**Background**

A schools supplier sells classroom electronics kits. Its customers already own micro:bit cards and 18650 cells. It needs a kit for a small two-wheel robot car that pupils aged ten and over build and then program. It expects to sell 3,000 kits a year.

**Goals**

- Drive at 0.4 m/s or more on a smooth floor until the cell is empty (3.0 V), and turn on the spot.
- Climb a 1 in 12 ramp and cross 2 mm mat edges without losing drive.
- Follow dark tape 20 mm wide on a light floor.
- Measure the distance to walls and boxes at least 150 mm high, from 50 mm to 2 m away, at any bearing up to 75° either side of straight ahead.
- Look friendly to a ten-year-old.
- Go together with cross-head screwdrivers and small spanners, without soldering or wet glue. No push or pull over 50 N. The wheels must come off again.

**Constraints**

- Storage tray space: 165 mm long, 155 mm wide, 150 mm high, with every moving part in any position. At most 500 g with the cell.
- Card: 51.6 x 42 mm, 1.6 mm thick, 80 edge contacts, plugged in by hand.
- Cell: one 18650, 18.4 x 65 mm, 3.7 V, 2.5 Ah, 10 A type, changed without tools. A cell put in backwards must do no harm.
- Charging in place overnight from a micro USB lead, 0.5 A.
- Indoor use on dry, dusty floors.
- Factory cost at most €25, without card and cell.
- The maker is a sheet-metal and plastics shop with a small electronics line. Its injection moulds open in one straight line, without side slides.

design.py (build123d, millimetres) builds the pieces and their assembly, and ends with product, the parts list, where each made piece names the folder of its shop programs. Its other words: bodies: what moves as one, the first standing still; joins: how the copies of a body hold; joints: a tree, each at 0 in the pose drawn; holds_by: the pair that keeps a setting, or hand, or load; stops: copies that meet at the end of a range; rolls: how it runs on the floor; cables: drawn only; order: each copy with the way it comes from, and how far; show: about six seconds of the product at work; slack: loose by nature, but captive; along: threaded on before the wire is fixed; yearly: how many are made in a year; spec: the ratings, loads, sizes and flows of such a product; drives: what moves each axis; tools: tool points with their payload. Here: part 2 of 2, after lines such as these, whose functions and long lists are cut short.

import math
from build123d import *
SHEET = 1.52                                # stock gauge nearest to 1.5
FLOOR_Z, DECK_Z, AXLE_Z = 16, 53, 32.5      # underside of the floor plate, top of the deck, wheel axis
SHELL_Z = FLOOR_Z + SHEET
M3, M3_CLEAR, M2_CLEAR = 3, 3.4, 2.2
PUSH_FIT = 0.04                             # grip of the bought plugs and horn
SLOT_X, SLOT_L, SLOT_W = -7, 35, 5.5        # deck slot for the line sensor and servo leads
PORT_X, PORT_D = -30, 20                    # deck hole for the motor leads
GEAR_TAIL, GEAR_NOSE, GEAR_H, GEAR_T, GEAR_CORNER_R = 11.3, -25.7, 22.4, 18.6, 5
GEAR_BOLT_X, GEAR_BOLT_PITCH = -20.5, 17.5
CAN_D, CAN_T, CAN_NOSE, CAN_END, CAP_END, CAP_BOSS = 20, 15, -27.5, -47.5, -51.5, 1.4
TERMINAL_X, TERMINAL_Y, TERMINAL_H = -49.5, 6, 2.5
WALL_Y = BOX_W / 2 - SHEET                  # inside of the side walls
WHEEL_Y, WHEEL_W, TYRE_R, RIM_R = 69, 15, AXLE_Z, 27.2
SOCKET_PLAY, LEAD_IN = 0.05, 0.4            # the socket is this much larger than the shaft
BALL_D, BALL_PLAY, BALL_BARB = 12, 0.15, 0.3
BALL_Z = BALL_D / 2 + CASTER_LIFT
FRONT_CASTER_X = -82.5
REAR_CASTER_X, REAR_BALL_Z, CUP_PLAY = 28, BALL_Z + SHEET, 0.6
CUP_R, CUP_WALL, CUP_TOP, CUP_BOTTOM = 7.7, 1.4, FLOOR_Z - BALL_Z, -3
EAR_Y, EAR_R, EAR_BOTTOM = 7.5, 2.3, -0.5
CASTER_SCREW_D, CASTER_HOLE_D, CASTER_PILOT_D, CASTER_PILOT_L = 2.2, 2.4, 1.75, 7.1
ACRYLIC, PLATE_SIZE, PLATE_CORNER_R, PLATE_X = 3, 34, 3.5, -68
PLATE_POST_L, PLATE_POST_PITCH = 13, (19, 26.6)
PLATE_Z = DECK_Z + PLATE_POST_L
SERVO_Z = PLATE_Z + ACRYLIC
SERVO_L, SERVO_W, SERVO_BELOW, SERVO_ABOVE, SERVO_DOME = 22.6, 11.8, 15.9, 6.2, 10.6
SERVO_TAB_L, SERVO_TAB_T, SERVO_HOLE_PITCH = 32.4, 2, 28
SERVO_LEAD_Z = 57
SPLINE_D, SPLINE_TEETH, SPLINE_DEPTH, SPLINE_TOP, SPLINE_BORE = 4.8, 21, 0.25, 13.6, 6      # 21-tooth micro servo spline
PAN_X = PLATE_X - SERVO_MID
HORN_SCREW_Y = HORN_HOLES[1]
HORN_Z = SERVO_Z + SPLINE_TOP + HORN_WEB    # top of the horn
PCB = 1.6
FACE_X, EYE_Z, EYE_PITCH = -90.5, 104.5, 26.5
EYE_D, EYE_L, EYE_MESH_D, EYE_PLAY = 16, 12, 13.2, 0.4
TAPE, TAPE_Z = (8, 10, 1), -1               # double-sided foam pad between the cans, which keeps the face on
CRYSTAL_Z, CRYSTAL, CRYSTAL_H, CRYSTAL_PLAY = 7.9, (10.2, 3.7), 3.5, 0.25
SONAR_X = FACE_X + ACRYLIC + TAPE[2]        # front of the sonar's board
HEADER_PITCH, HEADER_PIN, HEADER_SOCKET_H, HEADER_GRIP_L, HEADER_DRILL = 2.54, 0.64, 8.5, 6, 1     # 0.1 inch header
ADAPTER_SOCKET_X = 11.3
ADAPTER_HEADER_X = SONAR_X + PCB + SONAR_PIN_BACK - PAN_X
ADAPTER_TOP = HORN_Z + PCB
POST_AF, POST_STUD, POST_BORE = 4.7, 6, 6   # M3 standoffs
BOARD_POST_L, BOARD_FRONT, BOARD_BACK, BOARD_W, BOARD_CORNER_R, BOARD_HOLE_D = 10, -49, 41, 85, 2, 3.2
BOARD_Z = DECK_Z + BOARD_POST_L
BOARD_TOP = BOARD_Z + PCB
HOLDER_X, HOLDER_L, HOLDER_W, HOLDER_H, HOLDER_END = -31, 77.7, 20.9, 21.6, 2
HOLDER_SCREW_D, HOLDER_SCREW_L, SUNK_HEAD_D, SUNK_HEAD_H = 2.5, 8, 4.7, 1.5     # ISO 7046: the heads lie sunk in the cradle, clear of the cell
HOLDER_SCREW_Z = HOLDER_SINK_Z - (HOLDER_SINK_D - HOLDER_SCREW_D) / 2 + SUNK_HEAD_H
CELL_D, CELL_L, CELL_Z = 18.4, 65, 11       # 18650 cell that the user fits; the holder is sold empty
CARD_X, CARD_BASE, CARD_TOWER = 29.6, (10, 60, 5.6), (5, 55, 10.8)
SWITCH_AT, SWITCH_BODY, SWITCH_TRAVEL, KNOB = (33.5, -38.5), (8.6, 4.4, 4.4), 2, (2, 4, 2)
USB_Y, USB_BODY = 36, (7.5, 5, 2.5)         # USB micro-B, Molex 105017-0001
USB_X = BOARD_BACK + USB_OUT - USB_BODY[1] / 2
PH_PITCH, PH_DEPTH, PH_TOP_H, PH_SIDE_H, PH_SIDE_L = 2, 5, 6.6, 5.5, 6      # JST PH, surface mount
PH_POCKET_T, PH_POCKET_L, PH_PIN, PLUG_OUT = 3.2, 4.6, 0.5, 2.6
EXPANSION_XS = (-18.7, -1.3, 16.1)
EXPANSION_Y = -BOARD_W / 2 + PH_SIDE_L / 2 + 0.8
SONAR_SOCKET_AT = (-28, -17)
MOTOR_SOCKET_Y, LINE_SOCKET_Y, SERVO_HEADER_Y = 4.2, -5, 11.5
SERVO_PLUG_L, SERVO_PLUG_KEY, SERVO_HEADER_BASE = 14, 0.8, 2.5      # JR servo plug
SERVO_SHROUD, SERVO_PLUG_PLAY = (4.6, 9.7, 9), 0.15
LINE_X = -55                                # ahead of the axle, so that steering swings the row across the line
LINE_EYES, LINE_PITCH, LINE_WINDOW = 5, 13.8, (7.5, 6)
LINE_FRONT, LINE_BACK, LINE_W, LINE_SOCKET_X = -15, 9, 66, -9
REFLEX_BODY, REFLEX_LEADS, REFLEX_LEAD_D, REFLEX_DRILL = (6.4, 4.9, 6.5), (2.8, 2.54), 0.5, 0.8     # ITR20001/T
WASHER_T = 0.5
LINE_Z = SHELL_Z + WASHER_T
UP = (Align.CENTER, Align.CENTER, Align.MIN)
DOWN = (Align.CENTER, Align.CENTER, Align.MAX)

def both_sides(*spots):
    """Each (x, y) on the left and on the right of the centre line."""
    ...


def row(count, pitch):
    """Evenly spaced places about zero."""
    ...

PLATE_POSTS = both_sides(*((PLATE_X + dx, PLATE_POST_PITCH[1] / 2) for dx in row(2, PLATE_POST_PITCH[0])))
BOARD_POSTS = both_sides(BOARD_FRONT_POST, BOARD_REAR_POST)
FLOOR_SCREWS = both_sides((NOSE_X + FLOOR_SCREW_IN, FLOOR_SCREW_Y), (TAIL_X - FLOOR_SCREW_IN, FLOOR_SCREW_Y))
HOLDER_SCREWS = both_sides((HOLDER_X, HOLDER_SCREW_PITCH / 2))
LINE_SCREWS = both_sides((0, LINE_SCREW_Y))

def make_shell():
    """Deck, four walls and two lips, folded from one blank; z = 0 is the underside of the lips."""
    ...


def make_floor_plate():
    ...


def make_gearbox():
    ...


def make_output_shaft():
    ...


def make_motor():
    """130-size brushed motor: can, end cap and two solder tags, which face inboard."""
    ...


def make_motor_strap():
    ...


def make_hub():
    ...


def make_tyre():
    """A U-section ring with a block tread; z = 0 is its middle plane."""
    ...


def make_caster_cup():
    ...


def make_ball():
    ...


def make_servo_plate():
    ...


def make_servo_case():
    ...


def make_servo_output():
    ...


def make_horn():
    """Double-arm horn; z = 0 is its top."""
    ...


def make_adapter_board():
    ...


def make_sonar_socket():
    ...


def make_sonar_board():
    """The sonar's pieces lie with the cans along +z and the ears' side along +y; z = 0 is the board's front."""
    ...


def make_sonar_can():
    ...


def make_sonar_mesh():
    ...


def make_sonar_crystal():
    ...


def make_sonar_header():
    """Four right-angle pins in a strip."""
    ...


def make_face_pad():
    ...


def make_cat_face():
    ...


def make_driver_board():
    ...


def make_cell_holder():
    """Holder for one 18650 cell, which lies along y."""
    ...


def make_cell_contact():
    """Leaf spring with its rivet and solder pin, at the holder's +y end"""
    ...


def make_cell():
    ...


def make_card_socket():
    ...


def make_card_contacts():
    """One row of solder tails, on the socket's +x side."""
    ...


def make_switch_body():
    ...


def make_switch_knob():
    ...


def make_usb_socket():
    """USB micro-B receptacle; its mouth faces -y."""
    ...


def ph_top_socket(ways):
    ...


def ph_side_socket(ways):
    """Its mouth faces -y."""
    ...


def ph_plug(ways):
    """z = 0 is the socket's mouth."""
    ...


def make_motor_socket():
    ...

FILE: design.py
def make_head_socket():
    return ph_top_socket(4)


def make_line_socket():
    return ph_top_socket(7)


def make_ribbon_socket():
    return ph_side_socket(4)


def make_expansion_socket():
    return ph_side_socket(6)


def make_motor_plug():
    return ph_plug(2)


def make_ribbon_plug():
    return ph_plug(4)


def make_line_plug():
    return ph_plug(7)


def jr_section(play=0.0):
    """The section of a JR servo plug, keyed by two chamfers."""
    with BuildSketch() as sketch:
        Rectangle(HEADER_PITCH + play, 3 * HEADER_PITCH + play)
        chamfer(sketch.vertices().group_by(Axis.X)[0], SERVO_PLUG_KEY)
    return sketch.sketch


def make_servo_header():
    """Its shroud takes the plug one way round only."""
    with BuildPart() as header:
        Box(*SERVO_SHROUD, align=UP)
        extrude(Plane.XY.offset(SERVO_HEADER_BASE) * jr_section(SERVO_PLUG_PLAY), amount=SERVO_SHROUD[2], mode=Mode.SUBTRACT)
        chamfer(header.faces().sort_by(Axis.Z)[-1].inner_wires()[0].edges(), LEAD_IN)
        with GridLocations(0, HEADER_PITCH, 1, 3):
            Box(HEADER_PIN, HEADER_PIN, SERVO_HEADER_BASE, align=UP, mode=Mode.SUBTRACT)
    return header.part


def make_servo_pin():
    with BuildPart() as pin:
        with Locations((0, 0, -PCB - 1)):
            Box(HEADER_PIN, HEADER_PIN, PCB + 1 + SERVO_HEADER_BASE + HEADER_GRIP_L, align=UP)
        chamfer(pin.edges().group_by(Axis.Z)[-1], 0.15)
    return pin.part


def make_servo_plug():
    with BuildPart() as plug:
        extrude(jr_section(), amount=SERVO_PLUG_L)
        with GridLocations(0, HEADER_PITCH, 1, 3):
            Box(HEADER_PIN - PUSH_FIT, HEADER_PIN - PUSH_FIT, HEADER_GRIP_L + 1, align=UP, mode=Mode.SUBTRACT)
    return plug.part


def make_line_board():
    with BuildPart() as board:
        with BuildSketch():
            with Locations(((LINE_FRONT + LINE_BACK) / 2, 0)):
                RectangleRounded(LINE_BACK - LINE_FRONT, LINE_W, BOARD_CORNER_R)
            with Locations(*LINE_SCREWS):
                Circle(BOARD_HOLE_D / 2, mode=Mode.SUBTRACT)
            with GridLocations(0, LINE_PITCH, 1, LINE_EYES):
                with GridLocations(*REFLEX_LEADS, 2, 2):
                    Circle(REFLEX_DRILL / 2, mode=Mode.SUBTRACT)
        extrude(amount=PCB)
    return board.part


def make_reflex_sensor():
    """Infrared lamp and phototransistor in one housing; it hangs under z = 0 and looks down."""
    with BuildPart() as sensor:
        Box(*REFLEX_BODY, align=DOWN)
        with Locations(*((x, 0, -REFLEX_BODY[2]) for x in row(2, REFLEX_LEADS[0] + 0.4))):
            Cylinder(1.3, 0.8, align=UP, mode=Mode.SUBTRACT)
        with GridLocations(*REFLEX_LEADS, 2, 2):
            Cylinder(REFLEX_LEAD_D / 2, PCB + 0.6, align=UP)
    return sensor.part


# ---------------------------------------------------------------- Fasteners

def standoff(length):
    """Brass hexagon with an M3 stud below and an M3 hole above; z = 0 is its shoulder."""
    with BuildPart() as post:
        with BuildSketch():
            RegularPolygon(POST_AF / 2, 6, major_radius=False)
        extrude(amount=length)
        Cylinder(M3 / 2, POST_STUD, align=DOWN)
        chamfer(post.edges().group_by(Axis.Z)[0], 0.35)
        with Locations((0, 0, length)):
            Hole(M3 / 2, POST_BORE)
    return post.part


def pan_screw(d, length, head_d, head_h, point=None):
    """Pan head with a cross recess; a tapping screw has a point of that length."""
    tip_r, tip_l = (0.1 * d, point) if point else (0.38 * d, 0.12 * d)
    with BuildPart() as screw:
        with BuildSketch(Plane.XZ):
            with BuildLine():
                Polyline((0.29 * head_d, head_h), (0, head_h), (0, -length), (tip_r, -length), (d / 2, tip_l - length), (d / 2, 0),
                         (head_d / 2, 0), (head_d / 2, 0.45 * head_h))
                RadiusArc((head_d / 2, 0.45 * head_h), (0.29 * head_d, head_h), -0.7 * head_h)
            make_face()
        revolve(axis=Axis.Z)
        for plane in (Plane.XZ, Plane.YZ):
            with BuildSketch(plane):
                Polygon((-0.1 * head_d, 0.35 * head_h), (0.1 * head_d, 0.35 * head_h), (0.27 * head_d, head_h), (-0.27 * head_d, head_h), align=None)
            extrude(amount=0.06 * head_d, both=True, mode=Mode.SUBTRACT)
    return screw.part


def nut(d, flats, high=None):
    """Hexagon; a lock nut is higher, with a nylon insert in its collar."""
    with BuildPart() as body:
        with BuildSketch():
            RegularPolygon(flats / 2, 6, major_radius=False)
        extrude(amount=0.8 * d)
        if high:
            with Locations((0, 0, 0.8 * d)):
                Cone(0.475 * flats, 0.4 * flats, high - 0.8 * d, align=UP)
        Hole(d / 2)
    return body.part


def make_holder_screw():
    """Countersunk M2.5 x 8 with a cross recess; z = 0 is the top of its head."""
    cone = (SUNK_HEAD_D - HOLDER_SCREW_D) / 2
    with BuildPart() as screw:
        Cylinder(SUNK_HEAD_D / 2, SUNK_HEAD_H - cone, align=DOWN)
        with Locations((0, 0, cone - SUNK_HEAD_H)):
            Cone(HOLDER_SCREW_D / 2, SUNK_HEAD_D / 2, cone, align=DOWN)
        Cylinder(HOLDER_SCREW_D / 2, HOLDER_SCREW_L, align=DOWN)
        chamfer(screw.edges().group_by(Axis.Z)[0], 0.35)
        for plane in (Plane.XZ, Plane.YZ):
            with BuildSketch(plane):
                Polygon((-0.5, -1.6), (0.5, -1.6), (1.6, 0), (-1.6, 0), align=None)
            extrude(amount=0.3, both=True, mode=Mode.SUBTRACT)
    return screw.part


def make_plate_standoff():
    return standoff(PLATE_POST_L)


def make_board_standoff():
    return standoff(BOARD_POST_L)


def make_short_screw():
    return pan_screw(3, 6, 5.6, 2.4)


def make_long_screw():
    return pan_screw(3, 8, 5.6, 2.4)


def make_motor_screw():
    return pan_screw(3, 25, 5.6, 2.4)


def make_servo_screw():
    return pan_screw(2, 8, 4, 1.6)


def make_caster_screw():
    return pan_screw(CASTER_SCREW_D, 8, 4.2, 1.8, point=1.8)


def make_adapter_screw():
    return pan_screw(1.7, 5, 3.2, 1.4, point=1.4)


def make_nut():
    return nut(3, 5.5, 4)


def make_holder_nut():
    return nut(HOLDER_SCREW_D, 5, 2.75)


def make_servo_nut():
    """A plain nut: beside the servo's case a fingertip holds it until it grips the plate."""
    return nut(2, 4)


def make_spacer():
    with BuildPart() as washer:
        Cylinder(3.5, WASHER_T, align=UP)
        Hole(1.6)
    return washer.part


# ---------------------------------------------------------------- Places

SIDES = (-1, 1)                             # left, right
FLIP = Rot(180, 0, 0)
GEARMOTORS = [Pos(0, side * WALL_Y, AXLE_Z) * Rot(-90 * side, 0, 0) for side in SIDES]
WHEELS = [Pos(0, side * WHEEL_Y, AXLE_Z) * Rot(-90 * side, 0, 0) for side in SIDES]
GEAR_BOLTS = [place * Pos(GEAR_BOLT_X, -side * dz, 0) for place, side in zip(GEARMOTORS, SIDES) for dz in (GEAR_BOLT_PITCH / 2, -GEAR_BOLT_PITCH / 2)]
CASTERS = [Pos(FRONT_CASTER_X, 0, BALL_Z), Pos(REAR_CASTER_X, 0, REAR_BALL_Z)]
LINE = Pos(LINE_X, 0, 0)
SERVO = Pos(PAN_X, 0, SERVO_Z)
SERVO_BOLTS = [Pos(PLATE_X + dx, 0, 0) for dx in row(2, SERVO_HOLE_PITCH)]
SONAR = Plane((SONAR_X, 0, EYE_Z), x_dir=(0, -1, 0), z_dir=(-1, 0, 0)).location
EYES = [SONAR * Pos(x, 0, 0) for x in row(2, EYE_PITCH)]
HOLDER = Pos(HOLDER_X, 0, BOARD_TOP)
CARD = Pos(CARD_X, 0, BOARD_TOP)
SWITCH = Pos(*SWITCH_AT, BOARD_TOP)
USB = Pos(USB_X, USB_Y, BOARD_TOP) * Rot(0, 0, 90)
HEAD_SOCKET = Pos(PAN_X + ADAPTER_SOCKET_X, 0, ADAPTER_TOP) * Rot(0, 0, 90)
RIBBON_SOCKET = Pos(*SONAR_SOCKET_AT, BOARD_Z) * Rot(0, 0, -90) * FLIP
MOTOR_SOCKETS = [Pos(PORT_X, side * MOTOR_SOCKET_Y, BOARD_Z) * Rot(0, 0, 90 + 90 * side) * FLIP for side in SIDES]
LINE_SOCKETS = [Pos(SLOT_X, LINE_SOCKET_Y, BOARD_Z) * Rot(0, 0, 90) * FLIP, LINE * Pos(LINE_SOCKET_X, 0, LINE_Z + PCB) * Rot(0, 0, 90)]
EXPANSION_SOCKETS = [Pos(x, EXPANSION_Y, BOARD_Z) * Rot(0, 180, 0) for x in EXPANSION_XS]
SERVO_HEADER = Pos(SLOT_X, SERVO_HEADER_Y, BOARD_Z) * FLIP
TOP_MOUTH, SIDE_MOUTH = Pos(0, 0, PH_TOP_H), Pos(0, -PH_SIDE_L / 2, PH_SIDE_H / 2) * Rot(90, 0, 0)

if __name__ == "__main__":
    gearbox, output_shaft, motor, strap = make_gearbox(), make_output_shaft(), make_motor(), make_motor_strap()
    hub, tyre, cup, ball = make_hub(), make_tyre(), make_caster_cup(), make_ball()
    can, mesh, contact, tails, reflex = make_sonar_can(), make_sonar_mesh(), make_cell_contact(), make_card_contacts(), make_reflex_sensor()
    motor_socket, line_socket, expansion_socket = make_motor_socket(), make_line_socket(), make_expansion_socket()
    motor_plug, ribbon_plug, line_plug, servo_pin = make_motor_plug(), make_ribbon_plug(), make_line_plug(), make_servo_pin()
    plate_standoff, board_standoff, spacer = make_plate_standoff(), make_board_standoff(), make_spacer()
    holder_screw, holder_nut = make_holder_screw(), make_holder_nut()
    short_screw, long_screw, motor_screw, servo_screw = make_short_screw(), make_long_screw(), make_motor_screw(), make_servo_screw()
    caster_screw, adapter_screw, m3_nut, servo_nut = make_caster_screw(), make_adapter_screw(), make_nut(), make_servo_nut()
    assembly = Compound(children=[
        Pos(0, 0, SHELL_Z) * make_shell(),  # Shell-1
        Pos(0, 0, FLOOR_Z) * make_floor_plate(),  # Floor plate-1
        *[place * gearbox for place in GEARMOTORS],  # Gearbox
        *[place * output_shaft for place in GEARMOTORS],  # Output shaft
        *[place * motor for place in GEARMOTORS],  # Motor
        *[place * strap for place in GEARMOTORS],  # Motor strap
        *[place * Pos(0, 0, SHEET) * motor_screw for place in GEAR_BOLTS],  # Motor screw
        *[place * Pos(0, 0, -GEAR_T) * FLIP * m3_nut for place in GEAR_BOLTS],  # Nut
        *[place * hub for place in WHEELS],  # Hub
        *[place * Pos(0, 0, -WHEEL_W / 2) * tyre for place in WHEELS],  # Tyre
        *[place * cup for place in CASTERS],  # Caster cup
        *[place * ball for place in CASTERS],  # Caster ball
        *[place * Pos(0, side * EAR_Y, CUP_TOP + SHEET) * caster_screw for place in CASTERS for side in SIDES],  # Caster screw
        *[Pos(x, y, FLOOR_Z) * FLIP * short_screw for x, y in FLOOR_SCREWS],  # Short screw
        LINE * Pos(0, 0, LINE_Z) * make_line_board(),  # Line sensor board-1
        *[LINE * Pos(0, y, LINE_Z) * reflex for y in row(LINE_EYES, LINE_PITCH)],  # Reflex sensor
        *[LINE * Pos(x, y, SHELL_Z) * spacer for x, y in LINE_SCREWS],  # Spacer
        *[LINE * Pos(x, y, FLOOR_Z) * FLIP * long_screw for x, y in LINE_SCREWS],  # Long screw
        *[LINE * Pos(x, y, LINE_Z + PCB) * m3_nut for x, y in LINE_SCREWS],  # Nut
        *[Pos(x, y, DECK_Z) * plate_standoff for x, y in PLATE_POSTS],  # Plate standoff
        Pos(PLATE_X, 0, PLATE_Z) * make_servo_plate(),  # Servo plate-1
        *[Pos(x, y, SERVO_Z) * long_screw for x, y in PLATE_POSTS],  # Long screw
        SERVO * make_servo_case(),  # Servo case-1
        SERVO * make_servo_output(),  # Servo output-1
        *[place * Pos(0, 0, SERVO_Z + SERVO_TAB_T) * servo_screw for place in SERVO_BOLTS],  # Servo screw
        *[place * Pos(0, 0, PLATE_Z) * FLIP * servo_nut for place in SERVO_BOLTS],  # Servo nut
        Pos(PAN_X, 0, HORN_Z) * make_horn(),  # Horn-1
        Pos(PAN_X, 0, ADAPTER_TOP) * servo_screw,  # Servo screw-3
        Pos(PAN_X, 0, HORN_Z) * make_adapter_board(),  # Adapter board-1
        *[Pos(x, y, ADAPTER_TOP) * adapter_screw for x, y in both_sides((PAN_X, HORN_SCREW_Y))],  # Adapter screw
        Pos(PAN_X + ADAPTER_HEADER_X, 0, ADAPTER_TOP) * make_sonar_socket(),  # Sonar socket-1
        HEAD_SOCKET * make_head_socket(),  # Head socket-1
        SONAR * make_sonar_board(),  # Sonar board-1
        *[place * can for place in EYES],  # Sonar can
        *[place * mesh for place in EYES],  # Sonar mesh
        SONAR * Pos(0, CRYSTAL_Z, 0) * make_sonar_crystal(),  # Sonar crystal-1
        SONAR * make_sonar_header(),  # Sonar header-1
        SONAR * Pos(0, TAPE_Z, 0) * make_face_pad(),  # Face pad-1
        SONAR * Pos(0, 0, TAPE[2]) * make_cat_face(),  # Cat face-1
        *[Pos(x, y, DECK_Z) * board_standoff for x, y in BOARD_POSTS],  # Board standoff
        Pos(0, 0, BOARD_Z) * make_driver_board(),  # Driver board-1
        *[Pos(x, y, BOARD_TOP) * short_screw for x, y in BOARD_POSTS],  # Short screw
        HOLDER * make_cell_holder(),  # Cell holder-1
        *[Pos(x, y, BOARD_TOP + HOLDER_SCREW_Z) * holder_screw for x, y in HOLDER_SCREWS],  # Holder screw
        *[Pos(x, y, BOARD_Z) * FLIP * holder_nut for x, y in HOLDER_SCREWS],  # Holder nut
        *[HOLDER * Rot(0, 0, turn) * contact for turn in (0, 180)],  # Cell contact
        HOLDER * Pos(0, -CELL_L / 2, CELL_Z) * Rot(-90, 0, 0) * make_cell(),  # Cell-1
        CARD * make_card_socket(),  # Card socket-1
        *[CARD * Rot(0, 0, turn) * tails for turn in (0, 180)],  # Card contacts
        SWITCH * make_switch_body(),  # Power switch-1
        SWITCH * Pos(-SWITCH_TRAVEL / 2, 0, 0) * make_switch_knob(),  # Switch knob-1
        USB * make_usb_socket(),  # USB socket-1
        *[place * expansion_socket for place in EXPANSION_SOCKETS],  # Expansion socket
        RIBBON_SOCKET * make_ribbon_socket(),  # Ribbon socket-1
        *[place * motor_socket for place in MOTOR_SOCKETS],  # Motor socket
        *[place * line_socket for place in LINE_SOCKETS],  # Line socket
        SERVO_HEADER * make_servo_header(),  # Servo header-1
        *[SERVO_HEADER * Pos(0, y, 0) * servo_pin for y in row(3, HEADER_PITCH)],  # Servo pin
        *[place * ribbon_plug for place in (RIBBON_SOCKET * SIDE_MOUTH, HEAD_SOCKET * TOP_MOUTH)],  # Ribbon plug
        *[place * TOP_MOUTH * motor_plug for place in MOTOR_SOCKETS],  # Motor plug
        *[place * TOP_MOUTH * line_plug for place in LINE_SOCKETS],  # Line plug
        SERVO_HEADER * Pos(0, 0, SERVO_HEADER_BASE) * make_servo_plug(),  # Servo plug-1
    ])


# ---------------------------------------------------------------- Product

def copies(name, *numbers):
    return [f"{name}-{n}" for n in numbers]


def bought(name, finish, material, grams, **more):
    return {"bought": name, "finish": finish, "material": material, "grams": grams, **more}


def standoff_threads(length):
    return [{"male": True, "d": M3, "pitch": 0.5, "from": [0, 0, 0], "to": [0, 0, -POST_STUD]},
            {"male": False, "d": M3, "pitch": 0.5, "from": [0, 0, length], "to": [0, 0, length - POST_BORE]}]


def wire(d, finish, *through):
    return {"d": d, "finish": finish, "through": [[body, list(at), list(way)] for body, at, way in through]}


def pin_end(mouth, x):
    """Where a wire enters a PH plug."""
    return tuple((mouth * Pos(x, 0, PLUG_OUT - 0.5)).position)


RISE, FALL, AFT, FORE = (0, 0, 1), (0, 0, -1), (1, 0, 0), (-1, 0, 0)
RIBBON_D, MOTOR_WIRE_D, SERVO_WIRE_D = 1.3, 1.3, 0.9
# The sonar's ribbon arches back to the cell and drops behind the face's sweep. Its free span is 66 mm; the taut way at the end of the pan is 60.
SONAR_ARCH = (((-49, 2.5, 99.5), (1, 0.1, 0)), ((-42.5, -6, 89), (0, -0.6, -1)), ((-48.5, -18.5, 70), (-0.5, -0.75, -1)),
              ((-52, -23.5, 63), (0, -0.4, -1)), ((-46.5, -24, 57), (1, 0.2, -0.3)))
SONAR_LOOP = ((-30, 53.8, AFT), (-15.5, 53.8, AFT), (-11.3, 58, RISE), (-15.5, 62.2, FORE))     # what is left of the lead lies under the board
# Inside the box each lead has a loop, so that the board is plugged while it is held above the deck, and the floor while it lies beside the box
LINE_LOOP = ((-57, 35, AFT), (14, 31, AFT), (21, 38, RISE), (14, 45, FORE), (0, 43, FORE))
MOTOR_LOOP = (((-58, 21), (-1, 0)), ((-74, 22), (-1, 0)), ((-80, 16), (0, -1)), ((-74, 11), (1, 0)), ((-42, 10), (1, -0.2)))
SERVO_LOOP = (((-52, 16, 43), AFT), ((10, 22, 41), AFT), ((16, 17, 40), (0, -1, 0)), ((8, 11.5, 39), FORE), ((-1, 11.5, 40), FORE))
LEAD_Z, SERVO_LEAD_R = 44, 2.9


def sonar_wire(k):
    dy, pin = row(4, RIBBON_D)[k], row(4, PH_PITCH)[k]
    return wire(RIBBON_D, "#9db9d3 plastic",
                ("head", pin_end(HEAD_SOCKET * TOP_MOUTH, pin), RISE),
                *(("frame", (x, y + dy, z), way) for (x, y, z), way in SONAR_ARCH),
                *(("frame", (x, SONAR_SOCKET_AT[1] + dy, z), way) for x, z, way in SONAR_LOOP),
                ("frame", pin_end(RIBBON_SOCKET * SIDE_MOUTH, -pin), FORE))


def motor_wire(k, pole):
    side = SIDES[k]
    tag = (TERMINAL_X, side * (WALL_Y - (GEAR_T + CAN_T) / 2 - TERMINAL_H), AXLE_Z + pole * TERMINAL_Y)
    end = pin_end(MOTOR_SOCKETS[k] * TOP_MOUTH, side * pole * PH_PITCH / 2)
    return wire(MOTOR_WIRE_D, "white plastic" if pole > 0 else "#7fc4d8 plastic",
                ("frame", tag, (0, -side, 0)),
                *(("frame", (x, side * y, AXLE_Z + pole * 0.7), (dx, side * dy, 0)) for (x, y), (dx, dy) in MOTOR_LOOP),
                ("frame", (end[0], end[1], LEAD_Z + 2), RISE),
                ("frame", end, RISE))


def line_wire(k):
    pin = row(7, PH_PITCH)[k]
    top, bottom = (pin_end(place * TOP_MOUTH, pin) for place in LINE_SOCKETS)
    y = row(7, RIBBON_D)[k] + LINE_SOCKET_Y / 2
    return wire(RIBBON_D, "#9db9d3 plastic",
                ("frame", bottom, RISE), *(("frame", (x, y, z), way) for x, z, way in LINE_LOOP),
                ("frame", (top[0], top[1], DECK_Z - 3), RISE), ("frame", top, RISE))


def servo_wire(k, finish):
    dy, face = row(3, 1)[k], PAN_X - SERVO_W / 2
    end = (SLOT_X, SERVO_HEADER_Y + row(3, HEADER_PITCH)[k], BOARD_Z - SERVO_HEADER_BASE - SERVO_PLUG_L)
    return wire(SERVO_WIRE_D, finish,
                ("frame", (face, dy, SERVO_LEAD_Z), FORE), ("frame", (face - SERVO_LEAD_R, dy, SERVO_LEAD_Z - SERVO_LEAD_R), FALL),
                ("frame", (face + 5, dy, LEAD_Z), AFT), *(("frame", (x, y, z + dy), way) for (x, y, z), way in SERVO_LOOP),
                ("frame", end, RISE))


GEARMOTOR = "TT gear motor 1:48, 3 to 6 V, 1.2 A at stall, single shaft"
MICRO_SERVO = "SG90 micro servo 4.8 V, 0.16 N m, 0.65 A at stall"
SONAR_MODULE = "HC-SR04 ultrasonic sensor module 5 V 15 mA"
CELL_HOLDER = "18650 cell holder BH-18650-PC"
CARD_SOCKET = "micro:bit edge connector, 80 contacts, upright"
PIN_HEADER = "shrouded pin header 2.54 mm, 3 ways, keyed, 3 A"
SLIDE_SWITCH = "slide switch OS102011MA1Q, SPDT, right angle, through-hole, with detent"
ALUMINIUM, BLUE_ANODISED, BLUE_ACRYLIC, NYLON_WHITE = "aluminium 5052-H32", "#2f6df0 anodised aluminium", "#2f9bff plastic", "#efe8d6 plastic"
BLUE_BOARD = "#1d4b94 plastic"
GEARMOTOR_PARTS = ("Gearbox", "Output shaft", "Motor", "Motor strap")
SONAR_PARTS = ["Sonar board-1", *copies("Sonar can", 1, 2), *copies("Sonar mesh", 1, 2), "Sonar crystal-1", "Sonar header-1"]
UNDER_BOARD = [*copies("Expansion socket", 1, 2, 3), "Ribbon socket-1", *copies("Motor socket", 1, 2), "Line socket-1"]
SERVO_PINS = copies("Servo pin", 1, 2, 3)
REFLEX_SENSORS = copies("Reflex sensor", *range(1, LINE_EYES + 1))


def put(names, way=None, travel=30):
    return {"put": list(names), **({"from": list(way), "travel": travel} if way else {})}


def wheel_drive_steps(k):
    side, n = SIDES[k], k + 1
    return [{"put": [f"{part}-{n}" for part in GEARMOTOR_PARTS], "path": [[0, -side * 14, 0], [0, 0, -45]]},
            put(copies("Motor screw", 2 * n - 1), (0, side, 0), 35), put(copies("Nut", 2 * n - 1), (0, -side, 0), 10),
            put(copies("Motor screw", 2 * n), (0, side, 0), 35), put(copies("Nut", 2 * n), (0, -side, 0), 10)]


product = {
    "name": "KitiBot two-wheel robot car",
    "yearly": 3000,
    "pieces": {
        "Shell": {"folder": "shell", "material": ALUMINIUM, "finish": BLUE_ANODISED},
        "Floor plate": {"folder": "floor_plate", "material": ALUMINIUM, "finish": BLUE_ANODISED},
        "Hub": {"folder": "hub", "material": "ABS", "finish": "white plastic"},
        "Tyre": {"folder": "tyre", "material": "rubber NR", "finish": "black rubber"},
        "Caster cup": {"folder": "caster_cup", "material": "acetal (POM)", "finish": "#f1efe6 plastic"},
        "Servo plate": {"folder": "servo_plate", "material": "acrylic", "finish": BLUE_ACRYLIC},
        "Cat face": {"folder": "cat_face", "material": "acrylic", "finish": BLUE_ACRYLIC},
        "Driver board": {"folder": "driver_board", "material": "FR4", "finish": BLUE_BOARD},
        "Line sensor board": {"folder": "line_sensor_board", "material": "FR4", "finish": BLUE_BOARD},
        "Adapter board": {"folder": "adapter_board", "material": "FR4", "finish": BLUE_BOARD},
        "Gearbox": bought(GEARMOTOR, "#e3d022 plastic", "ABS", 11),
        "Output shaft": bought(GEARMOTOR, "white plastic", "acetal (POM)", 1.5),
        "Motor": bought(GEARMOTOR, "zinc steel", "steel", 16),
        "Motor strap": bought(GEARMOTOR, "clear", "PVC", 0.5),
        "Servo case": bought(MICRO_SERVO, "#2434c8 plastic", "PC", 8.6),
        "Servo output": bought(MICRO_SERVO, "white plastic", "PA6", 0.4,
                               threads=[{"male": False, "d": 2, "pitch": 0.4, "from": [0, 0, SPLINE_TOP], "to": [0, 0, SPLINE_TOP - SPLINE_BORE]}]),
        "Horn": bought("double-arm servo horn, 21 teeth", "white plastic", "PA6", 0.4),
        "Sonar board": bought(SONAR_MODULE, BLUE_BOARD, "FR4", 3.6),
        "Sonar can": bought(SONAR_MODULE, "polished aluminium", "aluminium", 2),
        "Sonar mesh": bought(SONAR_MODULE, "black paint", "steel", 0.05),
        "Sonar crystal": bought(SONAR_MODULE, "nickel", "steel", 0.5),
        "Sonar header": bought(SONAR_MODULE, "nickel", "brass", 0.3),
        "Face pad": bought("double-sided foam tape pad 8 x 10 x 1", "white plastic", "foam", 0.05),
        "Reflex sensor": bought("ITR20001/T infrared reflective sensor 20 mA", "black plastic", "PC", 0.3),
        "Cell": {"bought": "CELL 18650", "finish": "black plastic", "grams": 45},
        "Cell holder": bought(CELL_HOLDER, "#26262a plastic", "PA6", 8),
        "Cell contact": bought(CELL_HOLDER, "nickel", "spring steel", 0.5, flexible=True),
        "Card socket": bought(CARD_SOCKET, "#26262a plastic", "PA6-GF30", 5),
        "Card contacts": bought(CARD_SOCKET, "tin", "phosphor bronze", 0.3),
        "Power switch": bought(SLIDE_SWITCH, "nickel", "steel", 0.5),
        "Switch knob": bought(SLIDE_SWITCH, "black plastic", "PA6", 0.05),
        "USB socket": bought("USB micro-B receptacle 105017-0001, 1.8 A", "nickel", "brass", 0.3),
        "Sonar socket": bought("socket strip 2.54 mm, 4 ways", "black plastic", "PBT-GF30", 0.3),
        "Servo header": bought(PIN_HEADER, "black plastic", "PBT-GF30", 0.4),
        "Servo pin": bought(PIN_HEADER, "tin", "brass", 0.04),
        "Servo plug": bought("JR servo plug, 3 ways, 3 A", "black plastic", "PA6", 0.4),
        "Expansion socket": bought("JST PH socket S6B-PH-SM4, 2 A", NYLON_WHITE, "PA6", 0.6),
        "Ribbon socket": bought("JST PH socket S4B-PH-SM4, 2 A", NYLON_WHITE, "PA6", 0.45),
        "Head socket": bought("JST PH socket B4B-PH-SM4, 2 A", NYLON_WHITE, "PA6", 0.45),
        "Motor socket": bought("JST PH socket B2B-PH-SM4, 2 A", NYLON_WHITE, "PA6", 0.3),
        "Line socket": bought("JST PH socket B7B-PH-SM4, 2 A", NYLON_WHITE, "PA6", 0.7),
        "Ribbon plug": bought("JST PH plug PHR-4, 2 A", "white plastic", "PA6", 0.25),
        "Motor plug": bought("JST PH plug PHR-2, 2 A", "white plastic", "PA6", 0.15),
        "Line plug": bought("JST PH plug PHR-7, 2 A", "white plastic", "PA6", 0.4),
        "Caster ball": {"bought": f"BALL {BALL_D}"},
        "Plate standoff": bought("hexagon standoff M3 x 13, male-female", "brass", "brass", 2, threads=standoff_threads(PLATE_POST_L)),
        "Board standoff": bought("hexagon standoff M3 x 10, male-female", "brass", "brass", 1.6, threads=standoff_threads(BOARD_POST_L)),
        "Short screw": {"bought": "ISO7045 M3x6"},
        "Long screw": {"bought": "ISO7045 M3x8"},
        "Motor screw": {"bought": "ISO7045 M3x25"},
        "Servo screw": {"bought": "ISO7045 M2x8"},
        "Holder screw": bought("countersunk cross-head screw ISO 7046 M2.5 x 8", "zinc steel", "steel", 0.35,
                               threads=[{"male": True, "d": HOLDER_SCREW_D, "pitch": 0.45, "from": [0, 0, -SUNK_HEAD_H], "to": [0, 0, -HOLDER_SCREW_L]}]),
        "Caster screw": {"bought": "TAPPING 2.2x8"},
        "Adapter screw": {"bought": "TAPPING 1.7x5"},
        "Nut": {"bought": "ISO10511 M3"},
        "Holder nut": {"bought": "ISO10511 M2.5"},
        "Servo nut": {"bought": "ISO4032 M2"},
        "Spacer": {"bought": "NYLON M3"},
    },
    "bodies": {
        "frame": ["Shell-1"],
        "left wheel": ["Output shaft-1", "Hub-1", "Tyre-1"],
        "right wheel": ["Output shaft-2", "Hub-2", "Tyre-2"],
        "head": ["Servo output-1", "Horn-1", "Servo screw-3", "Adapter board-1", *copies("Adapter screw", 1, 2), "Sonar socket-1",
                 "Head socket-1", "Ribbon plug-2", *SONAR_PARTS, "Face pad-1", "Cat face-1"],
        "front ball": ["Caster ball-1"],
        "rear ball": ["Caster ball-2"],
        "knob": ["Switch knob-1"],
    },

    "joins": [
        *[[f"Hub-{n}", f"Output shaft-{n}", "press"] for n in (1, 2)],
        *[[f"Tyre-{n}", f"Hub-{n}", "snap"] for n in (1, 2)],               # stretched 3 % on the rim, its lips behind the ribs
        ["Horn-1", "Servo output-1", "press"],                              # a push fit on the spline, held on by the centre screw
        ["Face pad-1", "Sonar board-1", "glue"], ["Cat face-1", "Face pad-1", "glue"],      # the pad is self-adhesive
        *[[part, "Adapter board-1", "solder"] for part in ("Sonar socket-1", "Head socket-1")],
        *[[part, "Line sensor board-1", "solder"] for part in (*REFLEX_SENSORS, "Line socket-2")],
        *[[part, "Driver board-1", "solder"] for part in (*UNDER_BOARD, *SERVO_PINS, *copies("Cell contact", 1, 2),
                                                          *copies("Card contacts", 1, 2), "Power switch-1", "USB socket-1")],
        ["Cell-1", "Cell holder-1", "snap"],
        *[[f"Caster ball-{n}", f"Caster cup-{n}", "snap"] for n in (1, 2)],
        # Plugs and pins hold by their sprung contacts and pull out by hand
        ["Sonar header-1", "Sonar socket-1", "press"],
        *[[f"{kind} plug-{n}", f"{kind} socket-{n}", "press"] for kind in ("Motor", "Line") for n in (1, 2)],
        ["Ribbon plug-1", "Ribbon socket-1", "press"], ["Ribbon plug-2", "Head socket-1", "press"],
        *[["Servo plug-1", pin, "press"] for pin in SERVO_PINS],
    ],
    "joints": [
        {"name": "left wheel", "type": "hinge", "on": "frame", "moves": "left wheel", "at": [0, -WALL_Y, AXLE_Z], "axis": [0, -1, 0]},
        {"name": "right wheel", "type": "hinge", "on": "frame", "moves": "right wheel", "at": [0, WALL_Y, AXLE_Z], "axis": [0, -1, 0]},
        {"name": "pan", "type": "hinge", "on": "frame", "moves": "head", "at": [PAN_X, 0, SERVO_Z + SERVO_DOME], "axis": [0, 0, 1], "range": [-90, 90]},
        *[{"name": f"{end} caster", "type": "ball", "on": "frame", "moves": f"{end} ball", "at": list(place.position), "axis": [0, 0, 1], "slack": True}
          for end, place in zip(("front", "rear"), CASTERS)],
        {"name": "power", "type": "slide", "on": "frame", "moves": "knob", "at": [*SWITCH_AT, BOARD_TOP + SWITCH_BODY[2] / 2], "axis": [1, 0, 0],
         "range": [0, SWITCH_TRAVEL], "holds_by": ["Power switch-1", "Switch knob-1"]},
    ],
    "stops": [{"joint": "power", "at": at, "between": ["Switch knob-1", "Power switch-1"]} for at in (0, SWITCH_TRAVEL)],
    "drives": [
        {"joint": "left wheel", "by": ["Gearbox-1", "Output shaft-1"], "rated": 0.026, "peak": 0.078, "speed": 1020, "brake": False},
        {"joint": "right wheel", "by": ["Gearbox-2", "Output shaft-2"], "rated": 0.026, "peak": 0.078, "speed": 1020, "brake": False},
        {"joint": "pan", "by": ["Servo case-1", "Servo output-1"], "rated": 0.05, "peak": 0.16, "speed": 545, "brake": False},
    ],
    "tools": [{"on": "Sonar board-1", "at": [SONAR_X - EYE_L, 0, EYE_Z], "payload_kg": 0}],
    "rolls": {"along": [-1, 0, 0], "wheels": [["left wheel", "Tyre-1"], ["right wheel", "Tyre-2"]]},
    # Rails, all on the driver board; the slide switch cuts the cell from the 5 V and 3.3 V rails, and so stops the drives:
    #   cell    18650 rated for 10 A, 3.0 to 4.2 V, behind 0.1 ohm in all. At 3.7 V: 1.6 A running, 3.1 A with both tyres slipping, and 6.4 A for the
    #           instant in which all three drives start. A resettable fuse holds 4 A, the protection chip trips from 9 A, a MOSFET blocks a reversed cell,
    #           also while USB is plugged in.
    #   USB     5 V, 0.3 A through a 0.5 A resettable fuse: it feeds the charger alone, never the drives
    #   5 V     TPS61022 boost converter, which takes 7 A or more and bears a short. 2.5 A lasting and 3.7 A peak, for 1.9 A with slipping tyres
    #           and 3.45 A at a start: motors 2.4, servo 0.65, RGB lamps 0.24, sonar and 3.3 V rail 0.16
    #   3.3 V   regulator from the 5 V rail, 0.6 A at most for a load of 0.15 A: PWM controller, converter and line sensor; the card through a Schottky diode,
    #           so that the card's own USB lead feeds nothing back
    # The controller is the micro:bit card that the user stands in the socket; it is sold separately and isn't drawn.
    # Each wheel motor (0.2 A running, 0.65 A when its tyre slips, 1.2 A stalled): one half of the TB6612 bridge (1.2 A, 3.2 A peak),
    # by two wires and a PH plug (2 A).
    # Servo (0.65 A stalled), with its own driver and potentiometer: 5 V and PWM output 0, by its three-wire lead and JR plug.
    # Sonar (15 mA): 5 V, trigger from card pin P1, echo through a divider to P2, by the four-way ribbon and the adapter board.
    # Five reflex sensors (0.1 A): 3.3 V and channels 0 to 4 of the ten-bit converter, by the seven-way ribbon.
    # The three spare sockets share one pin-out: signals of 3.3 V on pins 1 to 3, then 3.3 V, ground and 5 V.
    # There are no brakes, wheel encoders or fans.
    "cables": [
        *[sonar_wire(k) for k in range(4)],
        *[motor_wire(k, pole) for k in (0, 1) for pole in (1, -1)],
        *[line_wire(k) for k in range(7)],
        *[servo_wire(k, finish) for k, finish in enumerate(("#5a3322 plastic", "#c8281e plastic", "#e8731e plastic"))],
    ],
    "order": [
        put(["Shell-1"]),
        put(["Caster cup-2"], FALL), put(copies("Caster screw", 3, 4), RISE, 45), put(["Caster ball-2"], FALL),
        put(copies("Plate standoff", 1, 2, 3, 4) + copies("Board standoff", 1, 2, 3, 4), RISE, 20),
        *wheel_drive_steps(0), *wheel_drive_steps(1),
        {"group": "servo", "steps": [
            put(["Servo plate-1"]), put(["Servo case-1", "Servo output-1"], RISE),
            put(copies("Servo screw", 1, 2), RISE), put(copies("Servo nut", 1, 2), FALL)]},
        put(["@servo"], RISE, 40),
        put(copies("Long screw", 3, 4, 5, 6), RISE),
        {"group": "driver", "steps": [
            put(["Driver board-1"]), put(UNDER_BOARD, FALL), put(["Servo header-1", *SERVO_PINS], FALL),
            put(["Card socket-1", *copies("Card contacts", 1, 2)], RISE),
            put(["Power switch-1", "Switch knob-1"], RISE), put(["USB socket-1"], RISE), put(["Cell holder-1", *copies("Cell contact", 1, 2)], RISE),
            put(copies("Holder screw", 1, 2), RISE), put(copies("Holder nut", 1, 2), FALL),
            # The leads come up through the deck and are plugged in the open, before the board goes down on its standoffs
            put(["Ribbon plug-1"], AFT, 10), put([*copies("Motor plug", 1, 2), "Line plug-1", "Servo plug-1"], FALL)]},
        put(["@driver"], RISE, 50),
        put(copies("Short screw", 5, 6, 7, 8), RISE),
        {"group": "line sensor", "steps": [
            put(["Line sensor board-1"]), put(["Line socket-2"], RISE), put(REFLEX_SENSORS, FALL), put(["Line plug-2"], RISE)]},
        {"group": "floor", "steps": [
            put(["Floor plate-1"]), put(["Caster cup-1"], FALL), put(copies("Caster screw", 1, 2), RISE),
            put(["Caster ball-1"], FALL), put(copies("Long screw", 1, 2), FALL), put(copies("Spacer", 1, 2), RISE),
            put(["@line sensor"], RISE), put(copies("Nut", 5, 6), RISE)]},
        put(["@floor"], FALL, 40),
        put(copies("Short screw", 1, 2, 3, 4), FALL),
        {"group": "neck", "steps": [
            put(["Adapter board-1"]), put(["Sonar socket-1", "Head socket-1"], RISE), put(["Horn-1"], FALL), put(copies("Adapter screw", 1, 2), RISE)]},
        put(["@neck"], RISE),
        put(["Servo screw-3"], RISE),
        put(["Ribbon plug-2"], RISE),
        {"group": "face", "steps": [put(SONAR_PARTS), put(["Face pad-1"], FORE), put(["Cat face-1"], FORE)]},
        put(["@face"], RISE),
        *[step for n, side in zip((1, 2), SIDES) for step in (
            {"group": f"wheel {n}", "steps": [put([f"Hub-{n}"]), put([f"Tyre-{n}"], (0, -side, 0))]}, put([f"@wheel {n}"], (0, side, 0)))],
        put(["Cell-1"], RISE),
    ],
    "show": [
        {"move": {"power": SWITCH_TRAVEL}, "seconds": 0.3},
        {"move": {"roll": 150}, "seconds": 1.5},
        {"move": {"pan": 90}, "seconds": 0.8},
        {"move": {"pan": -90}, "seconds": 1.4},
        {"move": {"pan": 0}, "seconds": 0.8},
        {"move": {"roll": 0}, "seconds": 1.5},
    ],
    "spec": {"grams": 430, "volts": 3.7},
}
